**To:** Design  **Subject:** Mobile electric handling arm, kick-off

Our buyer is an integrator who equips machining halls. One person there must lift parts from pallets into machines at several stations, so the arm has to travel between them. We expect to build 60 a year.

**What it must do**
- Carry 50 kg, gripper included, at 2 m from the axis it turns about. The operator guides the load by hand, but never bears its weight.
- Hold the gripper anywhere from 0.7 to 1.45 m above the floor in front of the machine, and from 0.9 m out to full reach. Turn through at least 300°.
- Raise the full load at 250 mm/s.
- Stay where it is left on a floor 1° out of level, also when power fails. Letting go of the handle must stop the lift.
- Take a 125% load test in any direction without tipping. Nothing may be bolted to the floor.

**Moving about**
- Pass a door 1.2 m wide and 2.3 m high with the arm stowed. Weigh no more than 850 kg.
- Drive at 3.5 km/h beside a walking operator, and keep its grip over 5 mm dips.
- Run on 48 V from its own batteries, with about 1.3 kW installed. One shift is 240 lifts; it charges overnight from 230 V.

**Fits**
- The integrator's grippers bolt on with six M8 screws on a 115 mm circle, at 45, 90, 135, 225, 270 and 315°.
- Indoor use, 5 to 40 °C, with grinding dust. CE marking, with emergency stops for the operator and the driver.

**Cost**
Works cost is to stay below €16,000.

**Shop**
We have sheet, plate, welding, turning, milling and printing in house. Foundries, moulders, forges, extruders, gear cutters, large-machine shops and coaters are within a day's drive.

## Design

## What 50 kg at 2 m does to the machine

The load weighs 490 N. With the arm straight, load and links together tilt the column with about 1,450 N·m (estimate). With the arm bent square at its first joint, the load twists the inner link with 490 N × 1.405 m = 689 N·m. The outer links add about 240 N·m, so I design for 930 N·m.

The lift also raises its own carriage and arm, about 710 N. That makes 1,200 N.

## Which movements get a motor

| Choice | Option taken | Option rejected, and why |
|---|---|---|
| Powered axes | Lift and travel only | Motors and reducers on the six joints that move the load sideways: it is guided by hand anyway, and they would take a large share of the cost aim |
| Raising | Carriage on a fixed column | A parallelogram arm: its reach changes as it rises |
| Folding | Two pins per elbow, 90 mm apart | One pin per elbow: links at one height meet before they fold flat, and stacked links lose working height |
| Stability | One heavy cast base | Outriggers: they must be set at every station. A fabricated box needs ballast as well |

The distances from the column axis are 600 + 90 + 580 + 90 + 580 mm, plus 65 mm to the tool face. That gives 2,005 mm.

## Lifting 1,200 N on 48 V

A ball screw turns motor torque into lift, and a brake can hold it. A 10 mm lead needs 1,500 rpm for 250 mm/s. A 20 mm lead would need 1,200 × 0.020 / (2π × 0.9) = 4.2 N·m, and a 5 mm lead 3,000 rpm on a long screw. The 750 W motor gives 2.4 N·m, which is 1,357 N at the carriage. At full load its 5 N·m brake has to hold 1,200 × 0.010 / 2π = 1.9 N·m. A bronze safety nut follows the ball nut.

Two size 25 rails carry four blocks in rows 250 mm apart. With the arm straight, each block takes 1,450 / 0.25 / 2 = 2.9 kN. The mast is a 178 × 89 mm box with 4.76 mm walls, stressed to about 20 MPa. Its rail pads are milled after welding, because welding would pull finished seats out of line.

## Elbows that turn freely and still hold

Each block is keyed to its pins, and the bearings sit in the link's forks. The pin therefore turns relative to the fork, and a brake under the fork can grip it. At the first pin, two tapered bearings 123 mm apart share the moment: 930 / 0.123 = 7.6 kN each.

On a 1° slope the load pulls at the first elbow with 490 × sin 1° × 1.405 = 12 N·m, or about 16 N·m with the links. Spring-applied brakes hold that without power, once their 40 N·m is confirmed. The slew joint has a 60 N·m brake inside its ball ring.

The inner link is a closed welded box because it takes the 930 N·m; its largest opening is a 50 mm hand hole in the roof. The middle and outer links are 101.6 × 50.8 mm tube. Rubber buffers cushion each pin's end stops. The slew stop floats in a polyurethane sleeve.

## Standing and driving

The front castors stand 293 mm ahead of the column axis, so the load tips with 50 × 1.71 = 86 kg·m. With the arm it is about 124 kg·m, against about 240 kg·m holding (estimates). A base of some 420 kg does most of that, so its weight is useful.

One steered wheel drives. Rigidly mounted, it would lose grip when the loaded arm relieves its corner, so it swings on two arms under two springs. Each spring is pressed 29 mm at 22 N/mm, and the lever is 117 : 97. The wheel gets 2 × 638 × 1.21 = 1,540 N, and about 1,160 N in a 6 mm dip.

## Making 60 a year

Only the base needs a foundry pattern. The rest uses stock, profiles and programs, which suits the volume and the cost aim.

| Pieces | Material | Process | What it asks of the shape |
|---|---|---|---|
| Base | cast steel | sand casting, milled seats | 10° sides, large radii, cored bays |
| Mast, middle and outer links | S355 | sawn box section, welded | straight tubes; the links' ends coped |
| Forks, turntable, column and carriage plates | S355 | plasma cut, machined | flat outlines; forks bored in line after welding |
| Inner link | S355 | laser cut sides and decks, milled nose, welded | flat plates |
| Column covers, power box | DC01 | laser cut, bent or rolled | constant thickness |
| Wheel guard, swing arms | S235, DC01 | laser cut, bent | open bends |
| Pivot pins, steering spindle, stop lug | 42CrMo4 | turned | round, with milled flats where needed |
| Pivot and tip blocks, screw supports, tool flange | 6061-T6 | milled or turned | few set-ups |
| Grip, junction box | PA12 | nylon powder printing | no mould needed |

Bought: slewing ring, rails, screw, motors, brakes, bearings, castors, wheel drive, tiller head, bellows, filter mats, batteries and electrical units.

## One cable through a turning column

The supply runs under the base, then up through the slewing ring and inside the mast. This upright run of 1.2 m takes up the ±175° twist. A drag chain leads the harness to the carriage. Loops hang under the elbows.

The handle's load cell commands the lift. Its presence switch acts through the safety relay, so letting go cuts the lift's torque whatever the controllers do. The arm's emergency stop also closes all eight brakes.

## Closed covers set the build order

1. Fit castors, steering and wheel unit to the base.
2. Bolt down the slewing ring; hoist on the welded mast.
3. Fit rails, screw unit, carriage and electrics.
4. Lower the foot ring and lower bellows over the mast. They are closed rings and cannot pass the arm later.
5. Add the arm, joint by joint.
6. Lay the cables of column and arm, then lower the collar, upper bellows and cap.
7. Fit the power box and tiller, connect them, and test at 125% load.

A pivot brake hangs on four screws from below, but its hub is bonded to the pin, and that bond has to be broken before the brake comes off. Unscrewing and raising the bellows opens the column. The power box's filter mats are renewed with its back panel off, the lid's with the cap off.

## Check against the brief

| Target | Verdict |
|---|---|
| 50 kg at 2 m | Reach met, 2,005 mm; load to be proved at 125% |
| Height 0.7 to 1.45 m in front | Met, 0.606 to 1.606 m |
| In to 0.9 m | Met, about 0.74 m in the parked fold |
| Turn 300° | Met, 350°; the arm must be raised over the tiller |
| 250 mm/s | To be tested; the drive is rated 300 mm/s, but the screw may whirl with the carriage low. Its critical speed over the 1.19 m then free has to be worked out, and a thicker screw fitted if that comes too near 1,500 rpm |
| Holds on 1° and without power | To be tested with the brakes |
| Letting go stops the lift | To be tested; the presence switch acts through the safety relay |
| No tipping at 125% | To be tested all round |
| Door 1.2 × 2.3 m | Met, about 1.05 m over the tiller grips, 2.06 m over the eye |
| 850 kg | Met, 749 kg |
| 3.5 km/h | Met by rating, 4 km/h |
| 5 mm dips | Travel met, 6 mm of drop; grip to be tested with about 1,160 N on the wheel |
| 48 V, 1.3 kW | Met, 750 + 400 + 120 = 1,270 W rated |
| 240 lifts a shift | To be tested; 864 Wh on board, 5 A charger |
| Gripper pattern | Met, six M8 threads on a 115 mm circle, at the six angles asked |
| Dust, 5 to 40 °C | To be tested; bellows and wipers guard the lift. Grinding dust conducts and the power box holds 230 V, so a filter mat of 470 × 36 mm covers each row of its vents, 460 × 28 mm, and a small one the slot in the column's lid. The dust that they let through, and the box's heat behind them at 40 °C, are to be tested |
| CE marking | Not met yet; both emergency stops are fitted, but the drive must also be blocked while the arm is unparked, and the risk assessment and technical file are still to be done |
| €16,000 | Not costed, which must be done before release; hand-moved joints, stock sections and a single pattern serve it |

Weak spots:
- 40 N·m is a lot for a 75 mm, 10 W brake, and the supplier must confirm it. Failing that, longer brakes with more discs must go in, as pins 90 mm apart leave little width, or a loaded arm can drift into someone; their room under the forks has to be worked out.
- Driving off with a loaded, unparked arm takes about 28 N·m of that; with 1° of slope on top it may slip. So that it can't swing into the driver, switches on the parking catches and the slew lock must block the drive until the arm is parked and locked. Every move then begins with parking. Still to be worked out: how a switch tells a latched catch from a pin that is merely inside it, one of them 16° askew; how the slew lock's switch sees its pin down in any of the three holes that ±175° lets it reach; and how the leads run along the folding links to the drive's enable.
- The lift has only 13% in hand at rated torque, and under 3% with the 125% load. Friction of rails, wipers and bellows isn't counted in that: it has to be measured, and a stronger motor must go in if it eats up the reserve.
- The inner link's parking pin ends the fold on its side at 161°.

The model that follows doesn't have the parking switches yet. I hold back its release until they are in, the pivot brakes' torque is confirmed and the machine is costed.

design.py (build123d, millimetres) builds the pieces and their assembly, and ends with product, the parts list, where each made piece names the folder of its shop programs. Its other words: bodies: what moves as one, the first standing still; joins: how the copies of a body hold; joints: a tree, each at 0 in the pose drawn; stops: copies that meet at the end of a range; couples: gears, screws, belts and cables; rolls: how it runs on the floor; springs: their two ends; cables: drawn only; order: each copy with the way it comes from, and how far; show: about six seconds of the product at work; along: threaded on before the wire is fixed; slings: cloth or cord fast to two bodies; carries: the load of its use; yearly: how many are made in a year; spec: the ratings, loads, sizes and flows of such a product; drives: what moves each axis; tools: tool points with their payload; unit: two parts of one bought reducer or screw. Part 1 of 5:

FILE: design.py
"""Mobile hand-guided lift-assist arm: 50 kg at 2 m, on a cast base with a driven tiller wheel."""

import math
from functools import cache
from itertools import accumulate
from typing import NamedTuple

from build123d import *


# ------------------------------------------------------------------ stock and fasteners
T_COVER, T_SHEET, T_PANEL, T_WALL, T_LID = 1.52, 1.9, 3.04, 4.76, 6.35
T_SECTION, T_FOOT, T_BAR, T_TOP, T_PLATE = 3.175, 7.94, 12.7, 15.88, 19.05
PITCH = {3: 0.5, 4: 0.7, 5: 0.8, 6: 1.0, 8: 1.25, 10: 1.5, 12: 1.75, 16: 2.0}
CORE = {3: 2.5, 4: 3.3, 5: 4.2, 6: 5.0, 8: 6.8, 10: 8.5, 12: 10.2, 16: 14.0}
CLEAR = {3: 3.4, 4: 4.5, 5: 5.5, 6: 6.6, 8: 9.0, 10: 11.0, 12: 13.5, 16: 17.5}
HEAD = {3: 5.5, 4: 7, 5: 8.5, 6: 10, 8: 13, 10: 16, 12: 18, 16: 24}  # ISO 4762
SINK = {3: 6.5, 4: 8, 5: 10, 6: 11, 8: 15, 10: 18, 12: 20}
KEY = {3: 2.5, 4: 3, 5: 4, 6: 5, 8: 6, 10: 8, 12: 10, 16: 14}
DOME = {3: (5.7, 1.65, 2), 4: (7.6, 2.2, 2.5), 5: (9.5, 2.75, 3), 6: (10.5, 3.3, 4), 8: (14, 4.4, 5)}  # ISO 7380
DRILL_POINT = 140
LEAD_IN, CUP_PRESS, DOWEL_OVER, DOWEL_SLIP = 0.5, 0.04, 0.01, 0.03  # an m6 dowel is 0.01 over its size
UP, DOWN, FRONT, BACK, NEAR, FAR = (0, 0, 1), (0, 0, -1), (-1, 0, 0), (1, 0, 0), (0, -1, 0), (0, 1, 0)
SIDES = (-1, 1)
STANDING = (Align.CENTER, Align.CENTER, Align.MIN)


class Holes(NamedTuple):
    """Equal holes that start at the points `at` and run along `way`."""
    kind: str
    d: float
    depth: float
    way: tuple
    at: list
    through: bool = True
    sink: tuple = ()
    pitch: float = 0


def tapped(m, depth, way, at, through=False, pitch=0):
    return Holes("tap", m, depth, way, at, through, pitch=pitch or PITCH[m])


def plain(d, depth, way, at, through=True):
    return Holes("drill", d, depth, way, at, through)


def sunk(m, depth, way, at, sink):
    return Holes("drill", CLEAR[m], depth, way, at, True, (SINK[m], sink))


def reamed(d, depth, way, at, through=True):
    return Holes("ream", d, depth, way, at, through)


def tight(d, *where):
    """Holes for pressed dowels, made with an undersize reamer."""
    return reamed(d - (0.02 if d < 10 else 0.03), *where)


def core_of(row):
    return CORE[row.d] if row.pitch == PITCH.get(row.d) else row.d - row.pitch


def polar(r, angle, x=0, y=0):
    return x + r * math.cos(math.radians(angle)), y + r * math.sin(math.radians(angle))


def circle_of(r, count, start=0, x=0, y=0):
    return [polar(r, start + 360 * k / count, x, y) for k in range(count)]


def grid(dx, dy, x=0, y=0):
    return [(x + a * dx / 2, y + b * dy / 2) for a in SIDES for b in SIDES]


def at_z(z, points):
    return [(x, y, z) for x, y in points]


def at_x(x, points):
    return [(x, y, z) for y, z in points]


def at_y(y, points):
    return [(x, y, z) for x, z in points]


# ------------------------------------------------------------------ axes and pose
ARM_LOW, ARM_HIGH, ARM_Z = 606, 1606, 1116
INNER_REACH, BLOCK_SPAN, LINK_SPAN, TIP_FACE = 600, 90, 580, 47
SLEW_RANGE, PIVOT_RANGE, STEER_RANGE = 175, 89, 90
PIVOT_SWING, TIP_SWING = (-PIVOT_RANGE, PIVOT_RANGE), (-77, PIVOT_RANGE)  # the flange stops short of the far catch
SWINGS = [*4 * [PIVOT_SWING], TIP_SWING]
SLEW_POSE, PIVOT_POSE = -13, (10, 21, 43, -60, 74)

# ------------------------------------------------------------------ base
BASE_BOTTOM, BASE_TOP, BASE_DRAFT, BASE_EDGE = 120, 236, 10, 12
BASE_PLAN = [(-366, -410, 65), (535, -451, 65), (535, 451, 65), (-366, 410, 65)]  # corners (x, y, radius) at the underside
STEER_X, STEER_Y = 450, -390
EAR_R, EAR_BOTTOM, EAR_BLEND, EAR_BORE = 101, 204, 90, 82
WHEEL_BAY_R, BAY_EDGE, BAY_CORNER = 255, 18, 90
CASTOR_TOP, CASTOR_D, CASTOR_W, CASTOR_TRAIL = 155, 125, 50, 45
CASTOR_PLATE, CASTOR_BOLTS = (105, 85, 5), (80, 60)
FRONT_CASTORS = [(-293, -345), (-293, 345)]
REAR_CASTOR = (STEER_X, 380)
CASTOR_BAYS = [(-195, -250, -1, -1), (-195, 250, -1, 1), (305, 215, 1, 1)]  # inner corner, and the way that the bay opens
CASTOR_PAD = 3  # machined seats above the castors
WELL_PLAN = [(0, -252, 800), (208, -208, 50), (252, 0, 800), (208, 208, 50), (0, 252, 800), (-208, 208, 50), (-252, 0, 800), (-208, -208, 50)]
WELL_FLOOR, WELL_SLOPE, WELL_FILLET, WELL_RIM = 147, 25, 15, 25
PAD_Z, PAD_D, PLATE_BOLTS = 150, 60, grid(340, 340)
CENTRE_HOLE, CHANNEL_W, CHANNEL_H, CHANNEL_CLIPS = 90, 50, 16, (110, 310)  # the column's cable is clipped in a channel underneath
DECK_HOLE, BOX_HOLE, CABLE_HOLE, DECK_BUSH_H = (283, -292), (350, -185), 20, 12
CHANNEL_ANGLE = math.degrees(math.atan2(BOX_HOLE[1], BOX_HOLE[0]))

# ------------------------------------------------------------------ power box
BOX_X0, BOX_X1, BOX_Y0, BOX_Y1, BOX_TOP = 255, 480, -215, 385, 476
BOX_FLOOR, BOX_BEND = BASE_TOP + T_SHEET, 2
BOX_LIP, BOX_LIP_Y, LIP_RELIEF, HOOD_LIP = 28, (-150, 320), (6, 3), 32  # lips for the screws of hood and back panel
BOX_BOLTS, TRAY_BOLTS = [(285, -190), (450, -190)], grid(140, 332, 380, 204)
HOOD_SCREWS_Y, HOOD_SCREW_Z, PANEL_SCREW_Z = (-130, 300), BASE_TOP + 18, BOX_TOP - 20
GLAND_AT, LAMP_AT, KEY_AT, INLET_AT = (DECK_HOLE[0], 266), (362, 266), (-188, 272), (320, 445)
DRIVER_STOP_AT, HORN_AT = (-185, 420), (-185, 340)  # on the back panel, facing the driver
PANEL_D, PANEL_HOLE, INLET_D, INLET_HOLE = 16, 16.2, 20, 20.2
EARTH_AT, BOND_AT, HOOD_STUD, PANEL_STUD, FLOOR_GROMMET = (285, 445), (430, 445), (340, 445), (340, 428), (16, 11)  # earth studs
BATTERY, BATTERY_X, BATTERY_Y0 = (181, 77, 167), 367, 50  # 12 V 18 Ah blocks
BATTERY_RODS, BATTERY_BAR, TRAY_RIM = [(390, 38), (390, 370)], (31.75, 356), (10, 19)
TRAY_WINDOW, LINER_T = (BATTERY[0] + 5, 4 * BATTERY[1] + 6), 4  # its foam lining takes blocks up to 183 x 78
E_PLATE, E_PLATE_AT, STANDOFF_H, STANDOFF_D = (200, 186), (367, -72), 8, 7.1  # electrical plate
E_PLATE_Z = BASE_TOP + STANDOFF_H
E_PLATE_POSTS = grid(184, 170, *E_PLATE_AT)
# Units: x, y, width, length, height. Each has a tab for an M4 screw at both ends of its length.
CHARGER, TRACTION, CONTACTOR, FUSE = (367, -22, 56, 164, 110), (418, -105, 66, 76, 45), (305, -105, 44, 56, 60), (355, -105, 34, 70, 30)
UNIT_TAB, UNIT_FOOT = 12, 3

# ------------------------------------------------------------------ steering and drive wheel
STEER_FLANGE_D, STEER_TOP, STEER_BOTTOM, STEER_BOLT_R = 150, 252, 200, 62
STEER_BEARING, STEER_LIP = (35, 62, 18, 14), 54  # 32007: bore, outside, width, cup
SPINDLE_HEAD_D, SPINDLE_HEAD_Z, SPINDLE_TOP, SPINDLE_BORE = 92, 253, 263, 12
SPINDLE_END, SPINDLE_FLATS, STEER_STOP_R, STEER_GROOVE_H, TILLER_BOLT_R = 173, 26, 38, 6, 33
WHEEL_D, WHEEL_W, FORK_TOP_W, GUARD_TOP, STAY_D = 150, 50, 114.3, 196, 9.525
AXLE_Z, GUARD_IN, GUARD_W = WHEEL_D / 2, FORK_TOP_W / 2, FORK_TOP_W + 2 * T_WALL
GUARD_R = STAY_D / 2 + T_COVER
GUARD_PLAN = [(-130, 123, 3), (-130, 14, GUARD_R), (-69, -63, GUARD_R), (77, -63, GUARD_R), (89, 0, GUARD_R), (60, 123, 3)]  # about the axle
FORK_TOP_X, FORK_SCREWS_X = (-128, 58.5), (-115, -35, 45)
DRIVE_MOTOR, DRIVE_MOTOR_D, GEAR_CASE_R, TORQUE_SCREWS, AXLE_D = (-88, 70), 68, 43, [(-35, 0), (35, 0)], 16
GUARD_GROMMET_Z, GROMMET_D, GROMMET_BORE = 75, 25, 19
# The wheel drive swings on two arms inside the guard. Two springs press it to the floor with 1540 N, and still with 1160 N in a 6 mm dip
SWING_X, SWING_PIN, SWING_BUSH, PIN_POCKET = -97, (12, 120), (14, 20, 6, 1), 3  # bush: outside, flange, length, flange's thickness
SWING_PIN_CHAMFER = 0.3
WHEEL_RISE, WHEEL_DROP = 2, 6
SUSPENSION = [math.degrees(math.asin(travel / -SWING_X)) for travel in (-WHEEL_RISE, WHEEL_DROP)]
SPRING_D, SPRING_BORE, SPRING_L, SPRING_X, SPRING_Y, SPRING_POCKET_D, SPRING_POCKET = 20, 10, 60, 20, 37.5, 21, 6
SWING_OUT, SHELF_X, SHELF_TIP, SHELF_BEND = GUARD_IN - SWING_BUSH[3] - 0.2, (SPRING_X - 18, SPRING_X + 18), WHEEL_W / 2 + 1.5, 6.35
SWING_IN, SHELF_Z = SWING_OUT - T_WALL, GUARD_TOP - T_BAR + SPRING_POCKET - SPRING_L - AXLE_Z
AXLE_COLLAR, SLOT_PLAY = (22, 38, 3), 0.3  # shank, flange, flange's thickness; the ends of its slot stop the wheel's travel
TILLER_D, TILLER_WALL, TILLER_KNEE, TILLER_RISE, TILLER_BEND_R = 38.1, T_SECTION, 733, 32, 150
TILLER_FOOT_TOP, TILLER_NECK, TILLER_END, TILLER_SCREWS = SPINDLE_TOP + T_FOOT, 335, 400, (355, 383)
# Tiller head: distance from the neck, half width, underside, top.
HEAD_ROWS = [(0, 30, -30, 26), (10, 36, -34, 30), (55, 38, -35, 31), (85, 44, -40, 30), (125, 52, -47, 30), (170, 48, -55, 31), (215, 45, -60, 34), (248, 44, -60, 28), (266, 41, -54, 12)]
HEAD_LOOP = [(82, 25, -10), (94, 95, -21), (128, 160, -40), (180, 196, -47), (226, 172, -38), (239, 120, -23), (238, 84, -20)]
HEAD_LOOP_D, THROTTLE_X, THROTTLE_Z, THROTTLE_Y = 31, 238, -20, (47, 80)

# ------------------------------------------------------------------ slew
PLATE_INSET, SEAT_DEPTH = 22, 2
PLATE_TOP = PAD_Z + T_PLATE
RING_Z = PLATE_TOP - SEAT_DEPTH
RING_D, RING_RACE, RING_BORE, RING_H, RING_STEP, RING_PILOT = 300, 226, 160, 40, 5, 290
RING_INNER_BOLTS, RING_OUTER_BOLTS = circle_of(95, 12, 15), circle_of(135, 12, 15)
TABLE_Z = RING_Z + RING_H - SEAT_DEPTH
TABLE_TOP = TABLE_Z + T_PLATE
SLEW_STOP_R, SLEW_STOP_D = 183.5, 16  # lug and post take up the missing 10 degrees
STOP_SLEEVE, SLEEVE_PRESS = (20, 45, 16), 0.5  # bore, outside, length; the lug floats in it, and so cushions the swinging arm
STOP_FLANGE_D, STOP_FLANGE_T, STOP_NOSE_L, STOP_FLARE, STOP_SHANK_L, STOP_STUD, STOP_STUD_L = 62, 8, 24, 5, 20, 12, 26
LOCK_R, LOCK_ANGLE, LOCK_LUG_W = 212, 45, 46
SLEW_BRAKE_D, SLEW_HUB_D, SLEW_HUB_BORE, SLEW_HUB_PILOT, SLEW_HUB_SINK = 150, 88, 38, 48, 16  # a hollow brake in the ring's bore
SLEW_HUB_BOLTS, SLEW_BRAKE_BOLTS, SLEW_LEAD_AT = circle_of(33, 4, 45), [polar(62, a) for a in (135, 180, 225)], (-24, 64)
TABLE_GAP, LAND_GAP, LAND_R = 1.5, 0.2, 20  # the foot ring clears the turntable's cut edge, and is screwed to four lands on it
PLATE_TAPS = grid(360, 182) + grid(182, 360)
LOCK_THREAD, LOCK_L, LOCK_PIN_D, LOCK_HOLE_D = 20, 52, 12, 13  # the plunger's body reaches down to the column plate

# ------------------------------------------------------------------ column
COLUMN_PLAN = [(-164, 0, 1050), (-138, -203, 60), (92, -182, 400), (244, 0, 76), (92, 182, 400), (-138, 203, 60)]
COLUMN_TOP, CAP_H, FOOT_Z0, FOOT_Z1 = 1995, 58, 212, 284
COLLAR_Z0, COLLAR_Z1, COLLAR_GAP, COLLAR_FRONT = -61, 64, 79, -102
BAND_SCREWS = (3.5, 5.5, 7.5, 9.5)  # stations on the outline: the middles of its four side flats
FOOT_SCREW_Z, BUTTON_Z, SELECTOR_AT, BUTTONS_AT = 218, 248, 4.56, (8.85, 8.65)
FOLD_OUT, FOLD_IN, FOLD_WALL, FRAME_H, FRAME_W, FRAME_SCREW = -2, 42, 2, 10, 16, 6
FRAME_OUT = T_SHEET + 0.3  # the bellows' frames slip into the coated bands
LOWER_FOLDS = [10, 10, 11, 11, 12, 16, 24, 34, 46, 54, 62, 66, 68, 69, 69, 70, 70, 69]  # heights from below; the bellows sag
UPPER_FOLDS = [13, 13, 14, 14, 15, 16, 18, 22, 42, 54, 58, 64, 66, 69, 72, 70, 70, 67]
MAST_X0, MAST_DEEP, MAST_W, TUBE_R = -10, 88.9, 177.8, 2 * T_WALL
MAST_X1, MAST_TOP = MAST_X0 + MAST_DEEP, COLUMN_TOP - T_PANEL - T_TOP
MAST_CABLE_X, MAST_CABLE_Y, MAST_CABLE_Z, MAST_CLIPS = 22, 58, 1290, (1165, 800)  # 1.2 m of cable take up the slew's twist
TOP_PLAN = [(-95, -105, 15), (66, -105, 15), (92, -80, 10), (92, 80, 10), (66, 105, 15), (-95, 105, 15)]
EYE_X, CAP_SCREWS = -51, [(-76, -70), (-76, 70), (49, -95), (49, 95)]
CAP_PLUGS, CAP_SLOT, CAP_SLOT_AT = [(-39, 173), (49, 143)], (26, 6), (-2, 138)

# ------------------------------------------------------------------ lift and the electrics on the mast
RAIL_X, RAIL_Y, RAIL_Z0, RAIL_LENGTH, RAIL_PITCH = -41, 58, 500, 1360, 60
RAIL_W, RAIL_H = 23, 22  # size 25 profile rail
RAIL_SCREWS_Z = [RAIL_Z0 + 20 + RAIL_PITCH * k for k in range(23)]
RUNNER_W, RUNNER_L, RUNNER_H, RUNNER_BOLTS, RUNNER_ROWS = 48, 84, 40, 35, (-50, 200)
PAD_W, PAD_STOCK, PAD_Z0, PAD_Z1, RAIL_SHOULDER = 31.75, 34.925, 415, 1912, 2.5  # each rail lies against a shoulder of its pad
SCREW_X, SCREW_D, SCREW_LEAD, JOURNAL_D = -53, 25, 10, 20
LIFT_BEARING_D, LIFT_BEARING_W = 47, 14  # 7204 above, 6204 below
SUPPORT_FRONT, SUPPORT_BACK, SUPPORT_W, SUPPORT_NOSE = -100, -12, 156, 82
LOWER_Z0, LOWER_H, UPPER_Z0, UPPER_H = PAD_Z0, 80, 1867, 45
LOWER_BOLTS_Z, UPPER_BOLTS_Z, SUPPORT_DOWEL = (16, 46), (12, 33), (6, 16)
BUFFER_D, BUFFER_H, BUFFER_X, BUFFER_Y = 16, 10, -90, 34
SENSOR, SENSOR_X, SENSOR_SCREWS, SENSOR_SINK, SENSOR_GAP = (16, 10, 34), -88, (18, 28), 3.5, 3
MOTOR_SQUARE, MOTOR_L, MOTOR_PILOT, MOTOR_BOLT_R, MOTOR_SHAFT, MOTOR_SHAFT_L = 80, 160, 70, 45, 19, 35  # 80 mm servo flange
COUPLING_D, COUPLING_L, SCREW_END_D, CLAMP_Y, CLAMPS_Z = 40, 50, 15, 14, (8, 42)
COUPLING_Z0 = MOTOR_SHAFT_L + 1 - COUPLING_L / 2
CARRIAGE_BACK, CARRIAGE_T = RAIL_X - RUNNER_H, 18  # faced on both sides
CARRIAGE_FRONT = CARRIAGE_BACK - CARRIAGE_T
CARRIAGE_Z0, CARRIAGE_Z1 = LOWER_Z0 + LOWER_H + BUFFER_H - ARM_LOW, UPPER_Z0 - BUFFER_H - ARM_HIGH
HORN_Y, HORN_L = -SUPPORT_W / 2 - SENSOR[1] - SENSOR_GAP, 48  # a horn passes each limit sensor 30 mm before the buffers; from full speed the drive brakes in 24
CARRIAGE_PLAN = [(-110, CARRIAGE_Z0 - HORN_L, 5), (HORN_Y, CARRIAGE_Z0 - HORN_L, 5), (HORN_Y, CARRIAGE_Z0, 5), (110, CARRIAGE_Z0, 12), (110, 112, 12), (86, 140, 12),
                 (86, CARRIAGE_Z1, 8), (HORN_Y, CARRIAGE_Z1, 5), (HORN_Y, CARRIAGE_Z1 + HORN_L, 5), (-110, CARRIAGE_Z1 + HORN_L, 5)]  # y, z
CARRIAGE_WINDOW = (50, 100, 175)
NUT_D, NUT_L, NUT_FLANGE_D, NUT_FLANGE_T, NUT_FLATS, NUT_BOLT_R = 40, 62, 62, 10, 48, 25.5  # DIN 69051 nut
NUT_Z, HOUSING_H, HOUSING_W, HOUSING_BACK = 40, 62, 70, -24
NUT_BOLTS = [polar(NUT_BOLT_R, a) for a in (45, 90, 135, 225, 270, 315)]
HOUSING_BOLTS = grid(52, 20, 0, NUT_Z + 42)
CHAIN_Y, CHAIN_W, CHAIN_H, CHAIN_R, CHAIN_LINK, CHAIN_END_LINKS = 102, 24, 15, 48, 20, 3
CHAIN_START, CHAIN_TAB, CHAIN_LEG = 105, 40, 320
CHAIN_X0 = CARRIAGE_BACK + CHAIN_H / 2
CHAIN_X1, CHAIN_Z = CHAIN_X0 + 2 * CHAIN_R, ARM_Z + CHAIN_START
CHAIN_SCREWS, CHAIN_SCREW_Y, BRACKET_X, BRACKET_L = (12, 30), 8, CHAIN_X1 + CHAIN_H / 2, 42
# Units on the mast's back, the resistor on its near side: middle height, width, length, depth.
SERVO, CONVERTER, RELAY, RESISTOR = (420, 104, 150, 45), (770, 80, 100, 36), (920, 90, 100, 23), (420, 40, 130, 18)
RESISTOR_X = 30
CONTROL_BOARD, CONTROL_Z, BOARD_T, PILLAR_H = (90, 110), 1085, 1.6, 8
CONTROL_POSTS = grid(80, 100)
CONTROL_PLUGS = {"upper limit": (-36, 32), "selector": (-36, 12), "lower limit": (-36, -8), "servo": (-24, -42), "relay": (0, -42), "supply": (24, -42),
                 "slew brake": (36, -32), "start": (36, -18), "stop": (36, -2), "harness": (34, 26)}

# ------------------------------------------------------------------ arm
LINK_W, LINK_H = 50.8, 101.6
FORK_IN, FORK_OUT = LINK_H / 2, LINK_H / 2 + T_PLATE
FORK_R, FORK_TAIL, FORK_W, FORK_BLEND, FORK_LIP = 40, 115, 50, 15, 48
WIDE_FORK = [(22, -22), (56, -49), (119, -49), (119, 49), (56, 49), (22, 22)]
TUBE_END, COPE_R = 38, 43
END_PLATE_X, END_PLATE_GAP = 49, 0.25  # a plate welded into each end keeps the middle tube square under torsion
BLOCK_H, BLOCK_WAIST_R, TIP_NOSE_W, TIP_BLEND = 100, 32, 50, 10
PIVOT_BEARING = (30, 55, 17, 13)  # 32006: bore, outside, width, cup
PIN_D, PIN_HEAD_D, PIN_HEAD_H, SEAL_T, SPACER_D = 30, 42, 3, 0.5, 40
SLIDING_FIT, JOURNAL_PRESS = 0.02, 0.01  # off a pin, so that its cone can be drawn up; onto the foot bearing's journal
PIN_THREAD_END, PIN_TAIL_D, PIN_FLATS, PIN_FLATS_Z, PIN_END = -79, 20, 17, -85, -106  # the tail that the brake grips
KEY_W, KEY_H, KEY_L, KEY_SEAT, KEYWAY_TO = 8, 7, 40, 4, 18.3  # DIN 6885 A
BEARING_Z = FORK_OUT - PIVOT_BEARING[2]
STOP_R, STOP_D, GROOVE_W, GROOVE_H = 34, 8, 8.4, 9
CUSHION_W, CUSHION_H, CUSHION_ARC = 7.4, 8, 32  # a rubber buffer in each end of a pivot's groove gives 5 mm before it fills it
CUSHION_NOSE = math.degrees(2 * math.asin((STOP_D + CUSHION_W) / 4 / STOP_R))
BRAKE_D, BRAKE_RING_H, BRAKE_RING_BORE, BRAKE_H, BRAKE_BOLTS = 75, 14, 56, 29, circle_of(33, 4, 45)
RING_DOWEL, RING_DOWELS = (4, 12), circle_of(33, 2, 90)  # they centre the brake on the bearing's seat
LOCKNUT = {20: (32, 6, 1.0), 30: (45, 7, 1.5)}  # KM4 and KM6: outside, height, pitch
ROOT_W, ROOT_BOLTS, ROOT_DOWELS, ROOT_DOWEL_D, COLLAR_SCREWS_Y = 220, grid(190, 60), [(-95, 0), (95, 0)], 8, (-66, -22, 22, 66)
ROOT_FRONT = CARRIAGE_FRONT - T_PLATE
ROOT_HALF, NOSE_X, NOSE_HALF, NOSE_BACK, NOSE_TIP = 77, -545, 52.5, -523, -567
TAPER = math.degrees(math.atan2(ROOT_HALF - NOSE_HALF, ROOT_FRONT - NOSE_X))
SIDE_L = math.hypot(ROOT_FRONT - NOSE_X, ROOT_HALF - NOSE_HALF) - T_WALL * math.tan(math.radians(TAPER))
NOSE_SCREWS = [(9, -25), (9, 25)]
COVER_X, COVER_INSET = (-470, -160), 7
HAND_HOLE_D = 50  # over the harness; the rest of the roof is closed, as the link carries 930 N m of torsion
HARNESS_IN, HARNESS_OUT, LINK_GROMMET, FLOOR_SLOT = 409, -197, (14, 9.5), (50, 16)  # the harness enters the far side and leaves through the floor
PARK_PIN_D, PARK_PIN_L, PARK_POST_L, PARK_ALONG, PARK_ACCESS = 32, 62, 53, 350, 14
PARK_PLATE = [(-16, -10, 10), (14, -44, 4), (36, -44, 3), (36, 44, 3), (14, 44, 4), (-16, 10, 10)]
PARK_SCREWS, MIDDLE_PIN_X, MIDDLE_CATCH_X, OUTER_CATCH_X = [(24, -30), (24, 30)], -86, -414, -495
CATCH_D, CATCH_FLATS, CATCH_H, CATCH_BORE, CATCH_DEPTH, CATCH_SCREWS = 80, 68, 30, 34, 25, (-25, 25)
CATCH_TOP, CATCH_PLUNGER_Z, CATCH_MOUTH, CATCH_SINK = 38, 20, 5, 15
FLANGE_D, FLANGE_T, FLANGE_SLOT, FLANGE_BOLT_R, FLANGE_ANGLES = 140, 20, 2, 57.5, (45, 90, 135, 225, 270, 315)
TIP_BOLTS, TIP_SCREWS_X, TIP_SCREWS_Z = grid(34, 54), (54, 68), -32
TIP_STOP, TIP_STOP_X, TIP_STOP_Y, TIP_STOP_SCREWS = (14.287, 22.225, 60), 81 - LINK_SPAN, 40, (-20, 20)
HANDLE_X, HANDLE_D, HANDLE_H, HANDLE_FLOOR, HANDLE_SCREWS = -426, 46, 78, 15, (-15, 15)
CORE_D, CORE_FOOT, CORE_TOP, CORE_GRIP = 12, 45, 175, 15  # the fixed post on which the grip rolls
CORE_SEAT, BALL_BUSH, BUSH_GAP = CORE_D + SLIDING_FIT, (19, 28), 6  # two KH1228 ball bushes
CELL_D, CELL_H, CELL_STUD, WIRE_Y, WIRE_D, CORD_Z, GRIP_DOWEL = 12, 20, 7, 12, 5, 34, (5, -13.5)
CELL_TOP, GRIP_FLOOR = CORE_TOP + CELL_H, 9
# Grip: height, front, back, half width.
GRIP_ROWS = [(80, -21, 20, 19), (95, -18, 19, 18), (110, -18, 18, 17), (125, -20, 17, 17), (140, -19, 15, 17), (155, -20, 14, 17), (170, -20, 13, 17), (185, -20, 14, 17), (200, -22, 17, 17)]
GRIP_HEAD, TRIGGER_Z, THUMB_Z = (-48, 18, 36, 196, 210), 165, 168
BUTTON_PLATE, BUTTON_PLATE_X, BUTTON_SCREWS, STOP_BUTTON_X = (112, 38), -250, (-50, 50), -275
JUNCTION_X, JUNCTION_WALL, JUNCTION_SCREWS, JUNCTION_RISE = (-235, -116), 2.5, (-228, -123), 6
HANDLE_BOARD, HANDLE_BOARD_X, HANDLE_BOARD_Z, HANDLE_POSTS = (80, 38), -177, -64, [(-35, 0), (35, 0)]
HARNESS_UP, HARNESS_DOWN = -262, -200
HANDLE_PLUGS = {"harness": (HARNESS_DOWN - HANDLE_BOARD_X, 0), "handle": (-7, 13), "stop": (-9, 3), "tip brake": (-33, -13), "pivot brake": (22, -13)}
HARNESS_D, CORD_D, LEAD_D, CLIP_DROP, CLIP_SCREW_Y, SPLITTER = 8, 7, 4, 9, 11, (36, 26, 15)
SUPPLY_D, SUPPLY_DROP, INSERT_D, INSERT_L = 10, CHANNEL_H / 2, 4, 4
BOX_GROMMET = (9.6, 7.2)
INNER_CLIP, INNER_SPLITTER, MIDDLE_CLIPS, MIDDLE_SPLITTER, BOX_CLIP, OUTER_CLIP = -405, -278, (-190, -388), -290, -167, -346


# ------------------------------------------------------------------ outlines
class Bend(NamedTuple):
    start: Vector
    end: Vector
    centre: Vector
    radius: float
    turn: float


def inset(plan, by):
    """The anticlockwise plan [(x, y, radius)], moved inward."""
    moved = []
    for k, (x, y, r) in enumerate(plan):
        here = Vector(x, y)
        a, b = (here - Vector(plan[k - 1][:2])).normalized(), (Vector(plan[(k + 1) % len(plan)][:2]) - here).normalized()
        shift = (Vector(-a.Y, a.X) + Vector(-b.Y, b.X)) * (by / (1 + a.dot(b)))
        moved.append((x + shift.X, y + shift.Y, max(r - by * math.copysign(1, a.cross(b).Z), 0) if r else 0))
    return moved


def bends(plan):
    """The arc that rounds each corner of a plan."""
    arcs = []
    for k, (x, y, r) in enumerate(plan):
        here = Vector(x, y)
        a, b = (here - Vector(plan[k - 1][:2])).normalized(), (Vector(plan[(k + 1) % len(plan)][:2]) - here).normalized()
        turn = math.atan2(a.cross(b).Z, a.dot(b))
        run = r * math.tan(abs(turn) / 2)
        start = here - a * run
        arcs.append(Bend(start, here + b * run, start + Vector(-a.Y, a.X) * math.copysign(r, turn), r, math.degrees(turn)))
    return arcs


def outline(plan, plane=Plane.XY):
    """The sketch of a plan with its corners rounded."""
    arcs = bends(plan)
    with BuildSketch(plane) as sketch:
        with BuildLine():
            for arc, following in zip(arcs, arcs[1:] + arcs[:1]):
                if arc.radius:
                    RadiusArc(arc.start, arc.end, -math.copysign(arc.radius, arc.turn))
                Line(arc.end, following.start)
        make_face()
    return sketch.sketch


def level(z):
    return Plane.XY.offset(z)


def station(s, z, by=0):
    """A plane on the column's outline whose z points outward. Even s begin an arc, odd s a flat."""
    arcs = bends(inset(COLUMN_PLAN, by))
    arc, part = arcs[int(s) // 2], s % 1
    if int(s) % 2:
        out = (arc.end - arc.centre).normalized()
        point = arc.end + (arcs[(int(s) // 2 + 1) % len(arcs)].start - arc.end) * part
    else:
        out = (arc.start - arc.centre).normalized().rotate(Axis.Z, arc.turn * part)
        point = arc.centre + out * arc.radius
    return Plane(point + Vector(0, 0, z), x_dir=(-out.Y, out.X, 0), z_dir=out)


def radial(kind, size, depth, stations, z, by=0):
    """Holes square to the column's outline."""
    return [kind(size, depth, tuple(-p.z_dir), [tuple(p.origin)]) for p in (station(s, z, by) for s in stations)]


def inner_half(x):
    """Half the inner link's width."""
    return NOSE_HALF + (x - NOSE_X) * math.tan(math.radians(TAPER))


def tapered(x0, x1, by, r=0):
    return [(x0, by - inner_half(x0), r), (x1, by - inner_half(x1), r), (x1, inner_half(x1) - by, r), (x0, inner_half(x0) - by, r)]


def side_plane(side):
    along = Vector(*polar(1, side * TAPER))
    return Plane((NOSE_X, side * NOSE_HALF, 0), x_dir=along, z_dir=(along.Y, -along.X, 0))


def tab_screws(length):
    return -(length + UNIT_TAB) / 2, (length + UNIT_TAB) / 2


# ------------------------------------------------------------------ holes, piece by piece
CASTOR_HOLES = tapped(8, 22, UP, at_z(CASTOR_TOP, [p for c in FRONT_CASTORS for p in grid(*CASTOR_BOLTS, *c)] + grid(*CASTOR_BOLTS[::-1], *REAR_CASTOR)))
PAD_HOLES = tapped(16, PAD_Z - BASE_BOTTOM, DOWN, at_z(PAD_Z, PLATE_BOLTS), True)
EAR_HOLES = tapped(10, BASE_TOP - EAR_BOTTOM, DOWN, at_z(BASE_TOP, circle_of(STEER_BOLT_R, 4, 0, STEER_X, STEER_Y)), True)
BOX_HOLES = tapped(8, 20, DOWN, at_z(BASE_TOP, BOX_BOLTS))
TRAY_HOLES = tapped(8, 20, DOWN, at_z(BASE_TOP, TRAY_BOLTS))
ROD_HOLES = tapped(8, 20, DOWN, at_z(BASE_TOP, BATTERY_RODS))
CHANNEL_TOP = BASE_BOTTOM + CHANNEL_H
CHANNEL_HOLES = [tapped(4, WELL_FLOOR - CHANNEL_TOP, UP, [(*polar(CLIP_SCREW_Y, CHANNEL_ANGLE - 90, *polar(t, CHANNEL_ANGLE)), CHANNEL_TOP)], under_well) for t, under_well in zip(CHANNEL_CLIPS, (True, False))]
BASE_HOLES = [CASTOR_HOLES, PAD_HOLES, EAR_HOLES, BOX_HOLES, TRAY_HOLES, ROD_HOLES, *CHANNEL_HOLES, plain(CABLE_HOLE, BASE_TOP - EAR_BOTTOM, DOWN, at_z(BASE_TOP, [DECK_HOLE, BOX_HOLE]))]

RING_HOLES = tapped(12, T_PLATE - SEAT_DEPTH, DOWN, at_z(RING_Z, RING_INNER_BOLTS), True)
SLEW_HUB_SEAT = tapped(8, T_PLATE - SEAT_DEPTH, DOWN, at_z(RING_Z, SLEW_HUB_BOLTS), True)
PLATE_HOLES = [RING_HOLES, plain(CLEAR[16], T_PLATE, DOWN, at_z(PLATE_TOP, PLATE_BOLTS)), tight(SLEW_STOP_D, T_PLATE, DOWN, [(-SLEW_STOP_R, 0, PLATE_TOP)]),
               plain(LOCK_HOLE_D, T_PLATE, DOWN, at_z(PLATE_TOP, circle_of(LOCK_R, 4, LOCK_ANGLE))), SLEW_HUB_SEAT, tapped(8, T_PLATE, DOWN, at_z(PLATE_TOP, PLATE_TAPS), True)]
TABLE_EDGE_HOLES = radial(tapped, 4, 10, BAND_SCREWS, FOOT_SCREW_Z, T_SHEET + LAND_GAP)
LOCK_HOLE = tapped(LOCK_THREAD, T_PLATE, UP, [(*polar(LOCK_R, LOCK_ANGLE), TABLE_Z)], True, 1.5)
TABLE_HOLES = [plain(CLEAR[12], T_PLATE - SEAT_DEPTH, UP, at_z(TABLE_Z + SEAT_DEPTH, RING_OUTER_BOLTS)), LOCK_HOLE,
               plain(CLEAR[8], T_PLATE - SEAT_DEPTH, UP, at_z(TABLE_Z + SEAT_DEPTH, [*SLEW_BRAKE_BOLTS, SLEW_LEAD_AT]))]
SLEEVE_SEAT = plain(STOP_SLEEVE[1] - SLEEVE_PRESS, T_PLATE, UP, [(SLEW_STOP_R, 0, TABLE_Z)])
TABLE_WINDOW = (MAST_CABLE_X + 4, 50)

UNIT_HOLES = [tapped(4, T_WALL, FRONT, [(MAST_X1, 0, z + s) for s in tab_screws(length)], True) for z, _, length, _ in (SERVO, CONVERTER, RELAY)]
RESISTOR_HOLES = tapped(4, T_WALL, FAR, [(RESISTOR_X, -MAST_W / 2, RESISTOR[0] + s) for s in tab_screws(RESISTOR[2])], True)
PILLAR_HOLES = tapped(3, T_WALL, FRONT, [(MAST_X1, y, CONTROL_Z + z) for y, z in CONTROL_POSTS], True)
BRACKET_Z = CHAIN_Z - BRACKET_L
BRACKET_BOLTS = [(BRACKET_X + 20, BRACKET_Z + z) for z in (10, BRACKET_L - 10)]
BRACKET_SEAT = tapped(5, T_WALL, NEAR, at_y(MAST_W / 2, BRACKET_BOLTS), True)
MAST_CLIP_HOLES = tapped(4, T_WALL, FRONT, [(MAST_X1, MAST_CABLE_Y + CLIP_SCREW_Y, z) for z in MAST_CLIPS], True)
MAST_HOLES = [*UNIT_HOLES, RESISTOR_HOLES, PILLAR_HOLES, BRACKET_SEAT, MAST_CLIP_HOLES, plain(GROMMET_D, T_WALL, FRONT, [(MAST_X1, MAST_CABLE_Y, MAST_CABLE_Z)])]
FIXED_END_HOLES = tapped(4, T_WALL, BACK, [(BRACKET_X, CHAIN_Y + CHAIN_SCREW_Y, CHAIN_Z - z) for z in CHAIN_SCREWS], True)
BRACKET_HOLES = [FIXED_END_HOLES, plain(CLEAR[5], T_WALL, NEAR, at_y(MAST_W / 2 + T_WALL, BRACKET_BOLTS))]
CAP_HOLES = tapped(8, T_TOP, DOWN, at_z(MAST_TOP + T_TOP, CAP_SCREWS), True)
CAP_PLUG_HOLES = tapped(6, T_PANEL, DOWN, at_z(COLUMN_TOP, CAP_PLUGS), True)
TOP_HOLES = [CAP_HOLES, tapped(16, T_TOP, DOWN, [(EYE_X, 0, MAST_TOP + T_TOP)], True)]
RAIL_HOLES = tapped(6, 15, BACK, [(RAIL_X, 0, z) for z in RAIL_SCREWS_Z])
SUPPORT_SEATS = tapped(8, 16, BACK, [(RAIL_X, 0, z) for z in [LOWER_Z0 + z for z in LOWER_BOLTS_Z] + [UPPER_Z0 + z for z in UPPER_BOLTS_Z]])
SUPPORT_DOWELS = tight(SUPPORT_DOWEL[0], SUPPORT_DOWEL[1] / 2, BACK, [(RAIL_X, 0, z0 + sum(bolts) / 2) for z0, bolts in ((LOWER_Z0, LOWER_BOLTS_Z), (UPPER_Z0, UPPER_BOLTS_Z))], False)
SUPPORT_GRIP = 38


def support_holes(height, bolts_z, facing):
    """What both screw supports have: two dowels, four bolts, and two buffers and a sensor toward the carriage (facing 1: above)."""
    face = height if facing > 0 else 0
    return [reamed(SUPPORT_DOWEL[0] + DOWEL_SLIP, SUPPORT_DOWEL[1] / 2 + 1, FRONT, [(RAIL_X, s * RAIL_Y, sum(bolts_z) / 2) for s in SIDES], False),
            sunk(8, RAIL_X - SUPPORT_FRONT, BACK, [(SUPPORT_FRONT, s * RAIL_Y, z) for s in SIDES for z in bolts_z], RAIL_X - SUPPORT_FRONT - SUPPORT_GRIP),
            tapped(5, 10, (0, 0, -facing), [(BUFFER_X, s * BUFFER_Y, face) for s in SIDES]),
            tapped(3, 7, FAR, [(SENSOR_X, -SUPPORT_W / 2, face - facing * z) for z in SENSOR_SCREWS])]


MOTOR_HOLES = tapped(5, 12, UP, at_z(0, circle_of(MOTOR_BOLT_R, 4, 45, SCREW_X)))
LOWER_HOLES = [*support_holes(LOWER_H, LOWER_BOLTS_Z, 1), MOTOR_HOLES,
               plain(10, 36, BACK, [(SUPPORT_FRONT, CLAMP_Y, COUPLING_Z0 + z) for z in CLAMPS_Z])]  # a key reaches the coupling's tangential screws
BEARING_CAP_HOLES = tapped(5, 12, DOWN, at_z(UPPER_H, circle_of(MOTOR_BOLT_R - 7, 4, 45, SCREW_X)))
UPPER_HOLES = [*support_holes(UPPER_H, UPPER_BOLTS_Z, -1), BEARING_CAP_HOLES]
BEARING_CAP, UPPER_LIP = 72, 41
NUT_HOLES = tapped(6, 14, UP, at_z(NUT_Z, [(SCREW_X + x, y) for x, y in NUT_BOLTS]))
HOUSING_SEAT = tapped(8, 18, BACK, at_x(CARRIAGE_BACK, HOUSING_BOLTS))
RUNNER_SCREWS = [p for s in SIDES for z in RUNNER_ROWS for p in grid(RUNNER_BOLTS, RUNNER_BOLTS, s * RAIL_Y, z)]
RUNNER_SINKS = sunk(6, CARRIAGE_T, BACK, at_x(CARRIAGE_FRONT, RUNNER_SCREWS), 9)
HOUSING_SINKS = sunk(8, CARRIAGE_T, BACK, at_x(CARRIAGE_FRONT, HOUSING_BOLTS), 8.5)
ROOT_SEAT = tapped(12, CARRIAGE_T, BACK, at_x(CARRIAGE_FRONT, ROOT_BOLTS), True)
MOVING_END_HOLES = tapped(4, 12, FRONT, [(CARRIAGE_BACK, CHAIN_Y - CHAIN_SCREW_Y, CHAIN_START - z) for z in CHAIN_SCREWS])
CARRIAGE_HOLES = [RUNNER_SINKS, HOUSING_SINKS, ROOT_SEAT, tight(ROOT_DOWEL_D, CARRIAGE_T, BACK, at_x(CARRIAGE_FRONT, ROOT_DOWELS)), MOVING_END_HOLES]
COLLAR_SEAT = tapped(6, 12, DOWN, [(CARRIAGE_FRONT - 11, y, FORK_IN) for y in COLLAR_SCREWS_Y])
ROOT_HOLES = [plain(CLEAR[12], T_PLATE, BACK, at_x(ROOT_FRONT, ROOT_BOLTS)), reamed(ROOT_DOWEL_D + DOWEL_SLIP, T_PLATE, BACK, at_x(ROOT_FRONT, ROOT_DOWELS)), COLLAR_SEAT]

NOSE_HOLES = [tapped(5, 12, tuple(side_plane(s).z_dir * s), [tuple(side_plane(s).from_local_coords((x, z, s * T_WALL))) for x, z in NOSE_SCREWS]) for s in SIDES]
PARK_SEAT = tapped(5, T_WALL, DOWN, [(PARK_ALONG + x, y, 0) for x, y in PARK_SCREWS], True)
COVER_SCREWS = [(x, s * (inner_half(x) - 15)) for x in (COVER_X[0] + 9, COVER_X[1] - 9) for s in SIDES]
COVER_SEAT = tapped(5, T_WALL, DOWN, at_z(FORK_IN, COVER_SCREWS), True)


def clip_holes(*xs):
    return tapped(4, T_WALL, UP, [(x, CLIP_SCREW_Y, -FORK_IN) for x in xs], True)


def catch_holes(x, side):
    return tapped(5, T_WALL, (0, -side, 0), [(x + s, side * LINK_W / 2, 0) for s in CATCH_SCREWS], True)


FLOOR_HOLES = [clip_holes(INNER_CLIP, INNER_SPLITTER)]
MIDDLE_HOLES = [clip_holes(*MIDDLE_CLIPS, MIDDLE_SPLITTER), catch_holes(MIDDLE_CATCH_X, -1), plain(CLEAR[8], T_WALL, NEAR, [(MIDDLE_PIN_X, LINK_W / 2, 0)]),
                plain(PARK_ACCESS, T_WALL, FAR, [(MIDDLE_PIN_X, -LINK_W / 2, 0)])]
JUNCTION_SEAT = tapped(4, T_WALL, UP, [(x, 0, -FORK_IN) for x in JUNCTION_SCREWS], True)
BUTTON_SEAT = tapped(4, T_WALL, DOWN, [(BUTTON_PLATE_X + x, 0, FORK_IN) for x in BUTTON_SCREWS], True)
HANDLE_SEAT = tapped(5, T_WALL, DOWN, [(HANDLE_X + x, 0, FORK_IN) for x in HANDLE_SCREWS], True)
TIP_STOP_SEAT = tapped(5, T_WALL, FAR, [(TIP_STOP_X, -LINK_W / 2, z) for z in TIP_STOP_SCREWS], True)
TIP_SCREW_SEAT = tapped(4, T_WALL, FAR, [(x - LINK_SPAN, -LINK_W / 2, TIP_SCREWS_Z) for x in TIP_SCREWS_X], True)
OUTER_HOLES = [clip_holes(OUTER_CLIP), catch_holes(OUTER_CATCH_X, 1), JUNCTION_SEAT, BUTTON_SEAT, HANDLE_SEAT, TIP_STOP_SEAT, TIP_SCREW_SEAT,
               *(plain(SINK[6], T_WALL, (0, 0, -s), [(HANDLE_X, 0, s * FORK_IN)]) for s in SIDES),
               plain(25, T_WALL, DOWN, [(STOP_BUTTON_X, 0, FORK_IN)]), plain(GROMMET_D, T_WALL, UP, [(HARNESS_DOWN, 0, -FORK_IN)]),
               plain(LINK_GROMMET[0], T_WALL, UP, [(HARNESS_UP, 0, -FORK_IN)])]
BRAKE_SEAT = tapped(4, 10, UP, at_z(0, BRAKE_BOLTS))
LOWER_FORK_HOLES = [BRAKE_SEAT, tight(STOP_D, T_PLATE, UP, [(STOP_R, 0, 0)]), tight(RING_DOWEL[0], RING_DOWEL[1] / 2, UP, at_z(0, RING_DOWELS), False)]
TIP_HOLES = tapped(8, 20, BACK, at_x(-TIP_FACE, TIP_BOLTS))
PIN_TOP = FORK_OUT + SEAL_T + PIN_HEAD_H
PIN_HOLE = tapped(8, 14, DOWN, [(0, 0, PIN_TOP)])  # for a puller
BRAKE_RING_HOLES = [plain(CLEAR[4], BRAKE_RING_H, UP, at_z(0, BRAKE_BOLTS)), reamed(RING_DOWEL[0] + DOWEL_SLIP, BRAKE_RING_H, UP, at_z(0, RING_DOWELS))]
FLANGE_SINKS = sunk(8, FLANGE_T, DOWN, at_z(FLANGE_T, TIP_BOLTS), 9)
FLANGE_RIM_HOLE = tapped(6, 9, NEAR, [(-12, FLANGE_D / 2, FLANGE_T / 2)])
FLANGE_HOLES = [FLANGE_SINKS, tapped(8, FLANGE_T, DOWN, at_z(FLANGE_T, [polar(FLANGE_BOLT_R, a) for a in FLANGE_ANGLES]), True)]
TIP_STOP_HOLES = [sunk(5, TIP_STOP[1], FAR, [(0, -TIP_STOP[1], z) for z in TIP_STOP_SCREWS], 8), tapped(8, TIP_STOP[0], FRONT, [(TIP_STOP[0] / 2, LINK_W / 2 - TIP_STOP_Y, 0)], True)]
CATCH_HOLES = [sunk(5, CATCH_H, DOWN, [(x, 0, CATCH_H) for x in CATCH_SCREWS], CATCH_SINK),
               tapped(10, CATCH_TOP - CATCH_BORE / 2 + 2, NEAR, [(0, CATCH_TOP, CATCH_PLUNGER_Z)], True)]
HANDLE_HOLES = [sunk(5, HANDLE_H, DOWN, [(x, 0, HANDLE_H) for x in HANDLE_SCREWS], HANDLE_H - HANDLE_FLOOR), sunk(6, CORE_FOOT, UP, [(0, 0, 0)], CORE_FOOT - CORE_GRIP),
                tight(GRIP_DOWEL[0], 12, DOWN, [(0, GRIP_DOWEL[1], HANDLE_H)], False), plain(WIRE_D, HANDLE_H - CORD_Z, DOWN, [(0, WIRE_Y, HANDLE_H)], False),
                tapped(12, 12, NEAR, [(0, HANDLE_D / 2, CORD_Z)], False, 1.0)]
CORE_HOLES = [tapped(6, 13, UP, [(0, 0, CORE_FOOT)]), tapped(5, 9, DOWN, [(0, 0, CORE_TOP)])]
PARK_PIN_HOLE = tapped(8, 14, UP, [(0, 0, 0)])

STEER_SINKS = sunk(10, STEER_TOP - BASE_TOP, DOWN, at_z(STEER_TOP, circle_of(STEER_BOLT_R, 4)), 8)
STEER_HOLES = [STEER_SINKS, tapped(6, STEER_TOP - BASE_TOP, DOWN, at_z(STEER_TOP, circle_of(STEER_BOLT_R, 4, 45)), True)]  # jacking threads
TILLER_SEAT = tapped(8, SPINDLE_TOP - SPINDLE_HEAD_Z, DOWN, at_z(SPINDLE_TOP, circle_of(TILLER_BOLT_R, 3, 60)), True)
SPINDLE_HOLES = [TILLER_SEAT, tight(STOP_D, SPINDLE_TOP - SPINDLE_HEAD_Z, DOWN, [(STEER_STOP_R, 0, SPINDLE_TOP)])]
FORK_TOP_HOLES = [tapped(6, 14, (0, -s, 0), [(x, s * GUARD_IN, GUARD_TOP - T_BAR / 2) for x in FORK_SCREWS_X]) for s in SIDES]
SPRINGS_AT = [(SPRING_X, s * SPRING_Y) for s in SIDES]
SHELF_HOLES = {s: tapped(5, T_WALL, DOWN, [(SPRING_X, s * SPRING_Y, SHELF_Z)], True) for s in SIDES}  # the screw's head centres the spring
BUSH_HOLES = {s: reamed(SWING_BUSH[0], T_WALL, (0, -s, 0), [(SWING_X, s * SWING_OUT, 0)]) for s in SIDES}
STAYS = [(arc.centre.X, arc.centre.Y) for arc in bends(GUARD_PLAN)[1:5]]
STAY_HOLES = [tapped(4, 12, (0, 0, -s), [(0, 0, s * GUARD_IN)]) for s in SIDES]
KNEE = Plane((0, 0, TILLER_KNEE), x_dir=Vector(1, 0, 0).rotate(Axis.Y, -TILLER_RISE), z_dir=Vector(0, 0, 1).rotate(Axis.Y, -TILLER_RISE))
TILLER_HOLES = plain(CLEAR[6], TILLER_D, tuple(KNEE.z_dir), [tuple(KNEE.from_local_coords((s, 0, -TILLER_D / 2))) for s in TILLER_SCREWS])
E_PLATE_TOP = E_PLATE_Z + T_WALL
E_PLATE_HOLES = [tapped(4, T_WALL, DOWN, [(CHARGER[0] + s, CHARGER[1], E_PLATE_TOP) for s in tab_screws(CHARGER[3])], True),
                 *[tapped(4, T_WALL, DOWN, [(x, y + s, E_PLATE_TOP) for s in tab_screws(length)], True) for x, y, _, length, _ in (TRACTION, CONTACTOR, FUSE)]]
BATTERY_TOP = BOX_FLOOR + BATTERY[2]
BAR_HOLES = plain(CLEAR[8], T_LID, DOWN, at_z(BATTERY_TOP + T_LID, BATTERY_RODS))
CLINCH_HOLE = 5.4

# ------------------------------------------------------------------ features that many pieces share
def turned(profile, plane=Plane.XZ):
    """The sketch of a half section [(radius, z)], to be revolved about z."""
    with BuildSketch(plane) as sketch:
        Polygon(*profile, align=None)
    return sketch.sketch


def drill_tool(row):
    """What one hole of the row takes away, along z."""
    r, end = row.d / 2, row.depth
    profile = [(0, -0.01), *([(row.sink[0] / 2, -0.01), (row.sink[0] / 2, row.sink[1]), (r, row.sink[1])] if row.sink else [(r, -0.01)]), (r, end + 0.01 * row.through)]
    if row.kind != "drill" and not row.through:
        r, end = (core_of(row) / 2, end + 3 * row.pitch) if row.pitch else (round(row.d) / 2 - 0.1, end + 2)
        profile += [(r, row.depth), (r, end)]
    profile.append((0, end + (0.01 if row.through else r / math.tan(math.radians(DRILL_POINT / 2)))))
    with BuildPart() as tool:
        revolve(turned(profile), Axis.Z)
    return tool.part


def drill(*rows):
    """Cuts the holes into the part that is being built."""
    add([Plane(p, z_dir=row.way).location * tool for row in rows for tool in [drill_tool(row)] for p in row.at], mode=Mode.SUBTRACT)


def rod(d, start, end, mode=Mode.ADD):
    """A cylinder from point to point."""
    run = Vector(end) - Vector(start)
    with Locations(Plane(start, z_dir=run)):
        Cylinder(d / 2, run.length, align=STANDING, mode=mode)


def disc(d, z0, z1, at=((0, 0),), mode=Mode.ADD):
    with Locations(*at_z(z0, at)):
        Cylinder(d / 2, z1 - z0, align=STANDING, mode=mode)


def slab(xs, ys, zs, mode=Mode.ADD):
    with Locations((min(xs), min(ys), min(zs))):
        Box(*(abs(b - a) for a, b in (xs, ys, zs)), align=Align.MIN, mode=mode)


def hexagon(flats, z0, z1, mode=Mode.ADD):
    with BuildSketch(level(z0)) as sketch:
        RegularPolygon(flats / 2, 6, major_radius=False)
    extrude(sketch.sketch, z1 - z0, mode=mode)


def seat(d, z0, z1, at=(0, 0), mouths=(1,), lead=LEAD_IN):
    """A bore from z0 to z1 with a lead-in at its upper (1) or lower (-1) mouth, or both."""
    r = d / 2
    lower = [(r + lead, z0), (r, z0 + lead)] if -1 in mouths else [(r, z0)]
    upper = [(r, z1 - lead), (r + lead, z1)] if 1 in mouths else [(r, z1)]
    revolve(turned([(0, z0), *lower, *upper, (0, z1)], Plane((*at, 0), x_dir=BACK, z_dir=NEAR)), Axis((*at, 0), UP), mode=Mode.SUBTRACT)


def groove_outline(r, swing, at=(0, 0), facing=0, z=0):
    """The arc in which a stop dowel runs; it meets the dowel when its piece has turned to either end of `swing`."""
    play = math.degrees((GROOVE_W - STOP_D) / 2 / r)
    with BuildSketch(level(z)) as sketch:
        with BuildLine(mode=Mode.PRIVATE) as path:
            CenterArc(at, r, facing - swing[1] + play, swing[1] - swing[0] - 2 * play)
        SlotArc(path.edge(), GROOVE_W)
    return sketch.sketch


def centred(size):
    return -size / 2, size / 2


# ------------------------------------------------------------------ base
def base_body():
    """The base before its bays are cored: sloping sides, the steering ear, the well and its pads."""
    with BuildPart() as body:
        with BuildSketch(level(BASE_BOTTOM)) as plan:
            add(outline(BASE_PLAN))
            with Locations((STEER_X, STEER_Y)):
                Circle(EAR_R)
            fillet([v for v in plan.vertices() if abs(math.hypot(v.X - STEER_X, v.Y - STEER_Y) - EAR_R) < 0.01 and v.X < BASE_PLAN[1][0] + 0.01], EAR_BLEND)
        extrude(amount=BASE_TOP - BASE_BOTTOM, taper=BASE_DRAFT)
        fillet(body.faces().sort_by(Axis.Z)[-1].edges(), BASE_EDGE)
        with BuildPart(mode=Mode.SUBTRACT) as well:
            extrude(outline(WELL_PLAN, level(WELL_FLOOR)), BASE_TOP - WELL_FLOOR + 5)
            draft(well.faces().filter_by(Plane.XY, reverse=True), level(WELL_FLOOR), -WELL_SLOPE)
            fillet(well.faces().sort_by(Axis.Z)[0].edges(), WELL_FILLET)
        fillet(body.faces().filter_by(Plane.XY).sort_by(Axis.Z)[-1].inner_wires()[0].edges(), WELL_RIM)
        with Locations(*at_z(WELL_FLOOR, PLATE_BOLTS)):
            Cone(PAD_D / 2 + 1, PAD_D / 2, PAD_Z - WELL_FLOOR, align=STANDING)
        with Locations((0, 0, BASE_BOTTOM)):
            Cone(CENTRE_HOLE / 2, CENTRE_HOLE / 2 + 2, WELL_FLOOR - BASE_BOTTOM, align=STANDING, mode=Mode.SUBTRACT)
    return body.part


def castor_bay(x, y, out_x, out_y, pad=CASTOR_PAD):
    """The room for a castor under one corner; its seat stands `pad` proud of the roof."""
    size, roof = 330, CASTOR_TOP + CASTOR_PAD
    castor = min((*FRONT_CASTORS, REAR_CASTOR), key=lambda c: math.dist(c, (x, y)))
    with BuildPart() as bay:
        with BuildSketch(level(BASE_BOTTOM - 10)):
            with Locations((x + out_x * size / 2, y + out_y * size / 2)):
                RectangleRounded(size, size, BAY_CORNER)
        extrude(amount=roof - BASE_BOTTOM + 10, taper=3)
        fillet(bay.faces().sort_by(Axis.Z)[-1].edges(), BAY_EDGE)
        with BuildSketch(level(roof)):
            with Locations(castor):
                RectangleRounded(CASTOR_PLATE[0] + 10, CASTOR_PLATE[1] + 10, 15, rotation=90 * (castor == REAR_CASTOR))
        extrude(amount=-pad, taper=45, mode=Mode.SUBTRACT)
    return bay.part


def wheel_bay():
    """The room in which the drive wheel steers."""
    with BuildPart() as bay:
        with Locations((STEER_X, STEER_Y, BASE_BOTTOM - 10)):
            Cone(WHEEL_BAY_R + 8, WHEEL_BAY_R, EAR_BOTTOM - BASE_BOTTOM + 10, align=STANDING)
        fillet(bay.faces().sort_by(Axis.Z)[-1].edges(), BAY_EDGE)
    return bay.part


def cable_channel():
    """From the wheel's bay to the centre."""
    with BuildPart() as way:
        with BuildSketch(level(BASE_BOTTOM - 10)):
            SlotCenterPoint(tuple(c / 2 for c in BOX_HOLE), (0, 0), CHANNEL_W + 2)
        extrude(amount=CHANNEL_H + 10, taper=6)
        fillet(way.faces().sort_by(Axis.Z)[-1].edges(), 6)
    return way.part


def make_base():
    with BuildPart() as base:
        add(base_body())
        add([wheel_bay(), cable_channel(), *(castor_bay(*bay) for bay in CASTOR_BAYS)], mode=Mode.SUBTRACT)
        seat(EAR_BORE, EAR_BOTTOM - 1, BASE_TOP, (STEER_X, STEER_Y))
        drill(*BASE_HOLES)
    return base.part


# ------------------------------------------------------------------ power box
CHASSIS_X = (BOX_X0 + T_SHEET, BOX_X1 - T_SHEET)
CHASSIS_TOP, CHASSIS_INSET = BOX_TOP - T_SHEET, 0.3
HOOD_Z0, HOOD_NOTCH_Z = BASE_TOP + 1, BOX_TOP - HOOD_LIP - 1


def channel(a, b, base, tip, t, r):
    """The section of a sheet bent to a U: its web lies at `base` from a to b, its legs reach `tip`."""
    way = math.copysign(t, tip - base)
    return [(a, tip, 0), (a, base, r + t), (b, base, r + t), (b, tip, 0), (b - t, tip, 0), (b - t, base + way, r), (a + t, base + way, r), (a + t, tip, 0)]
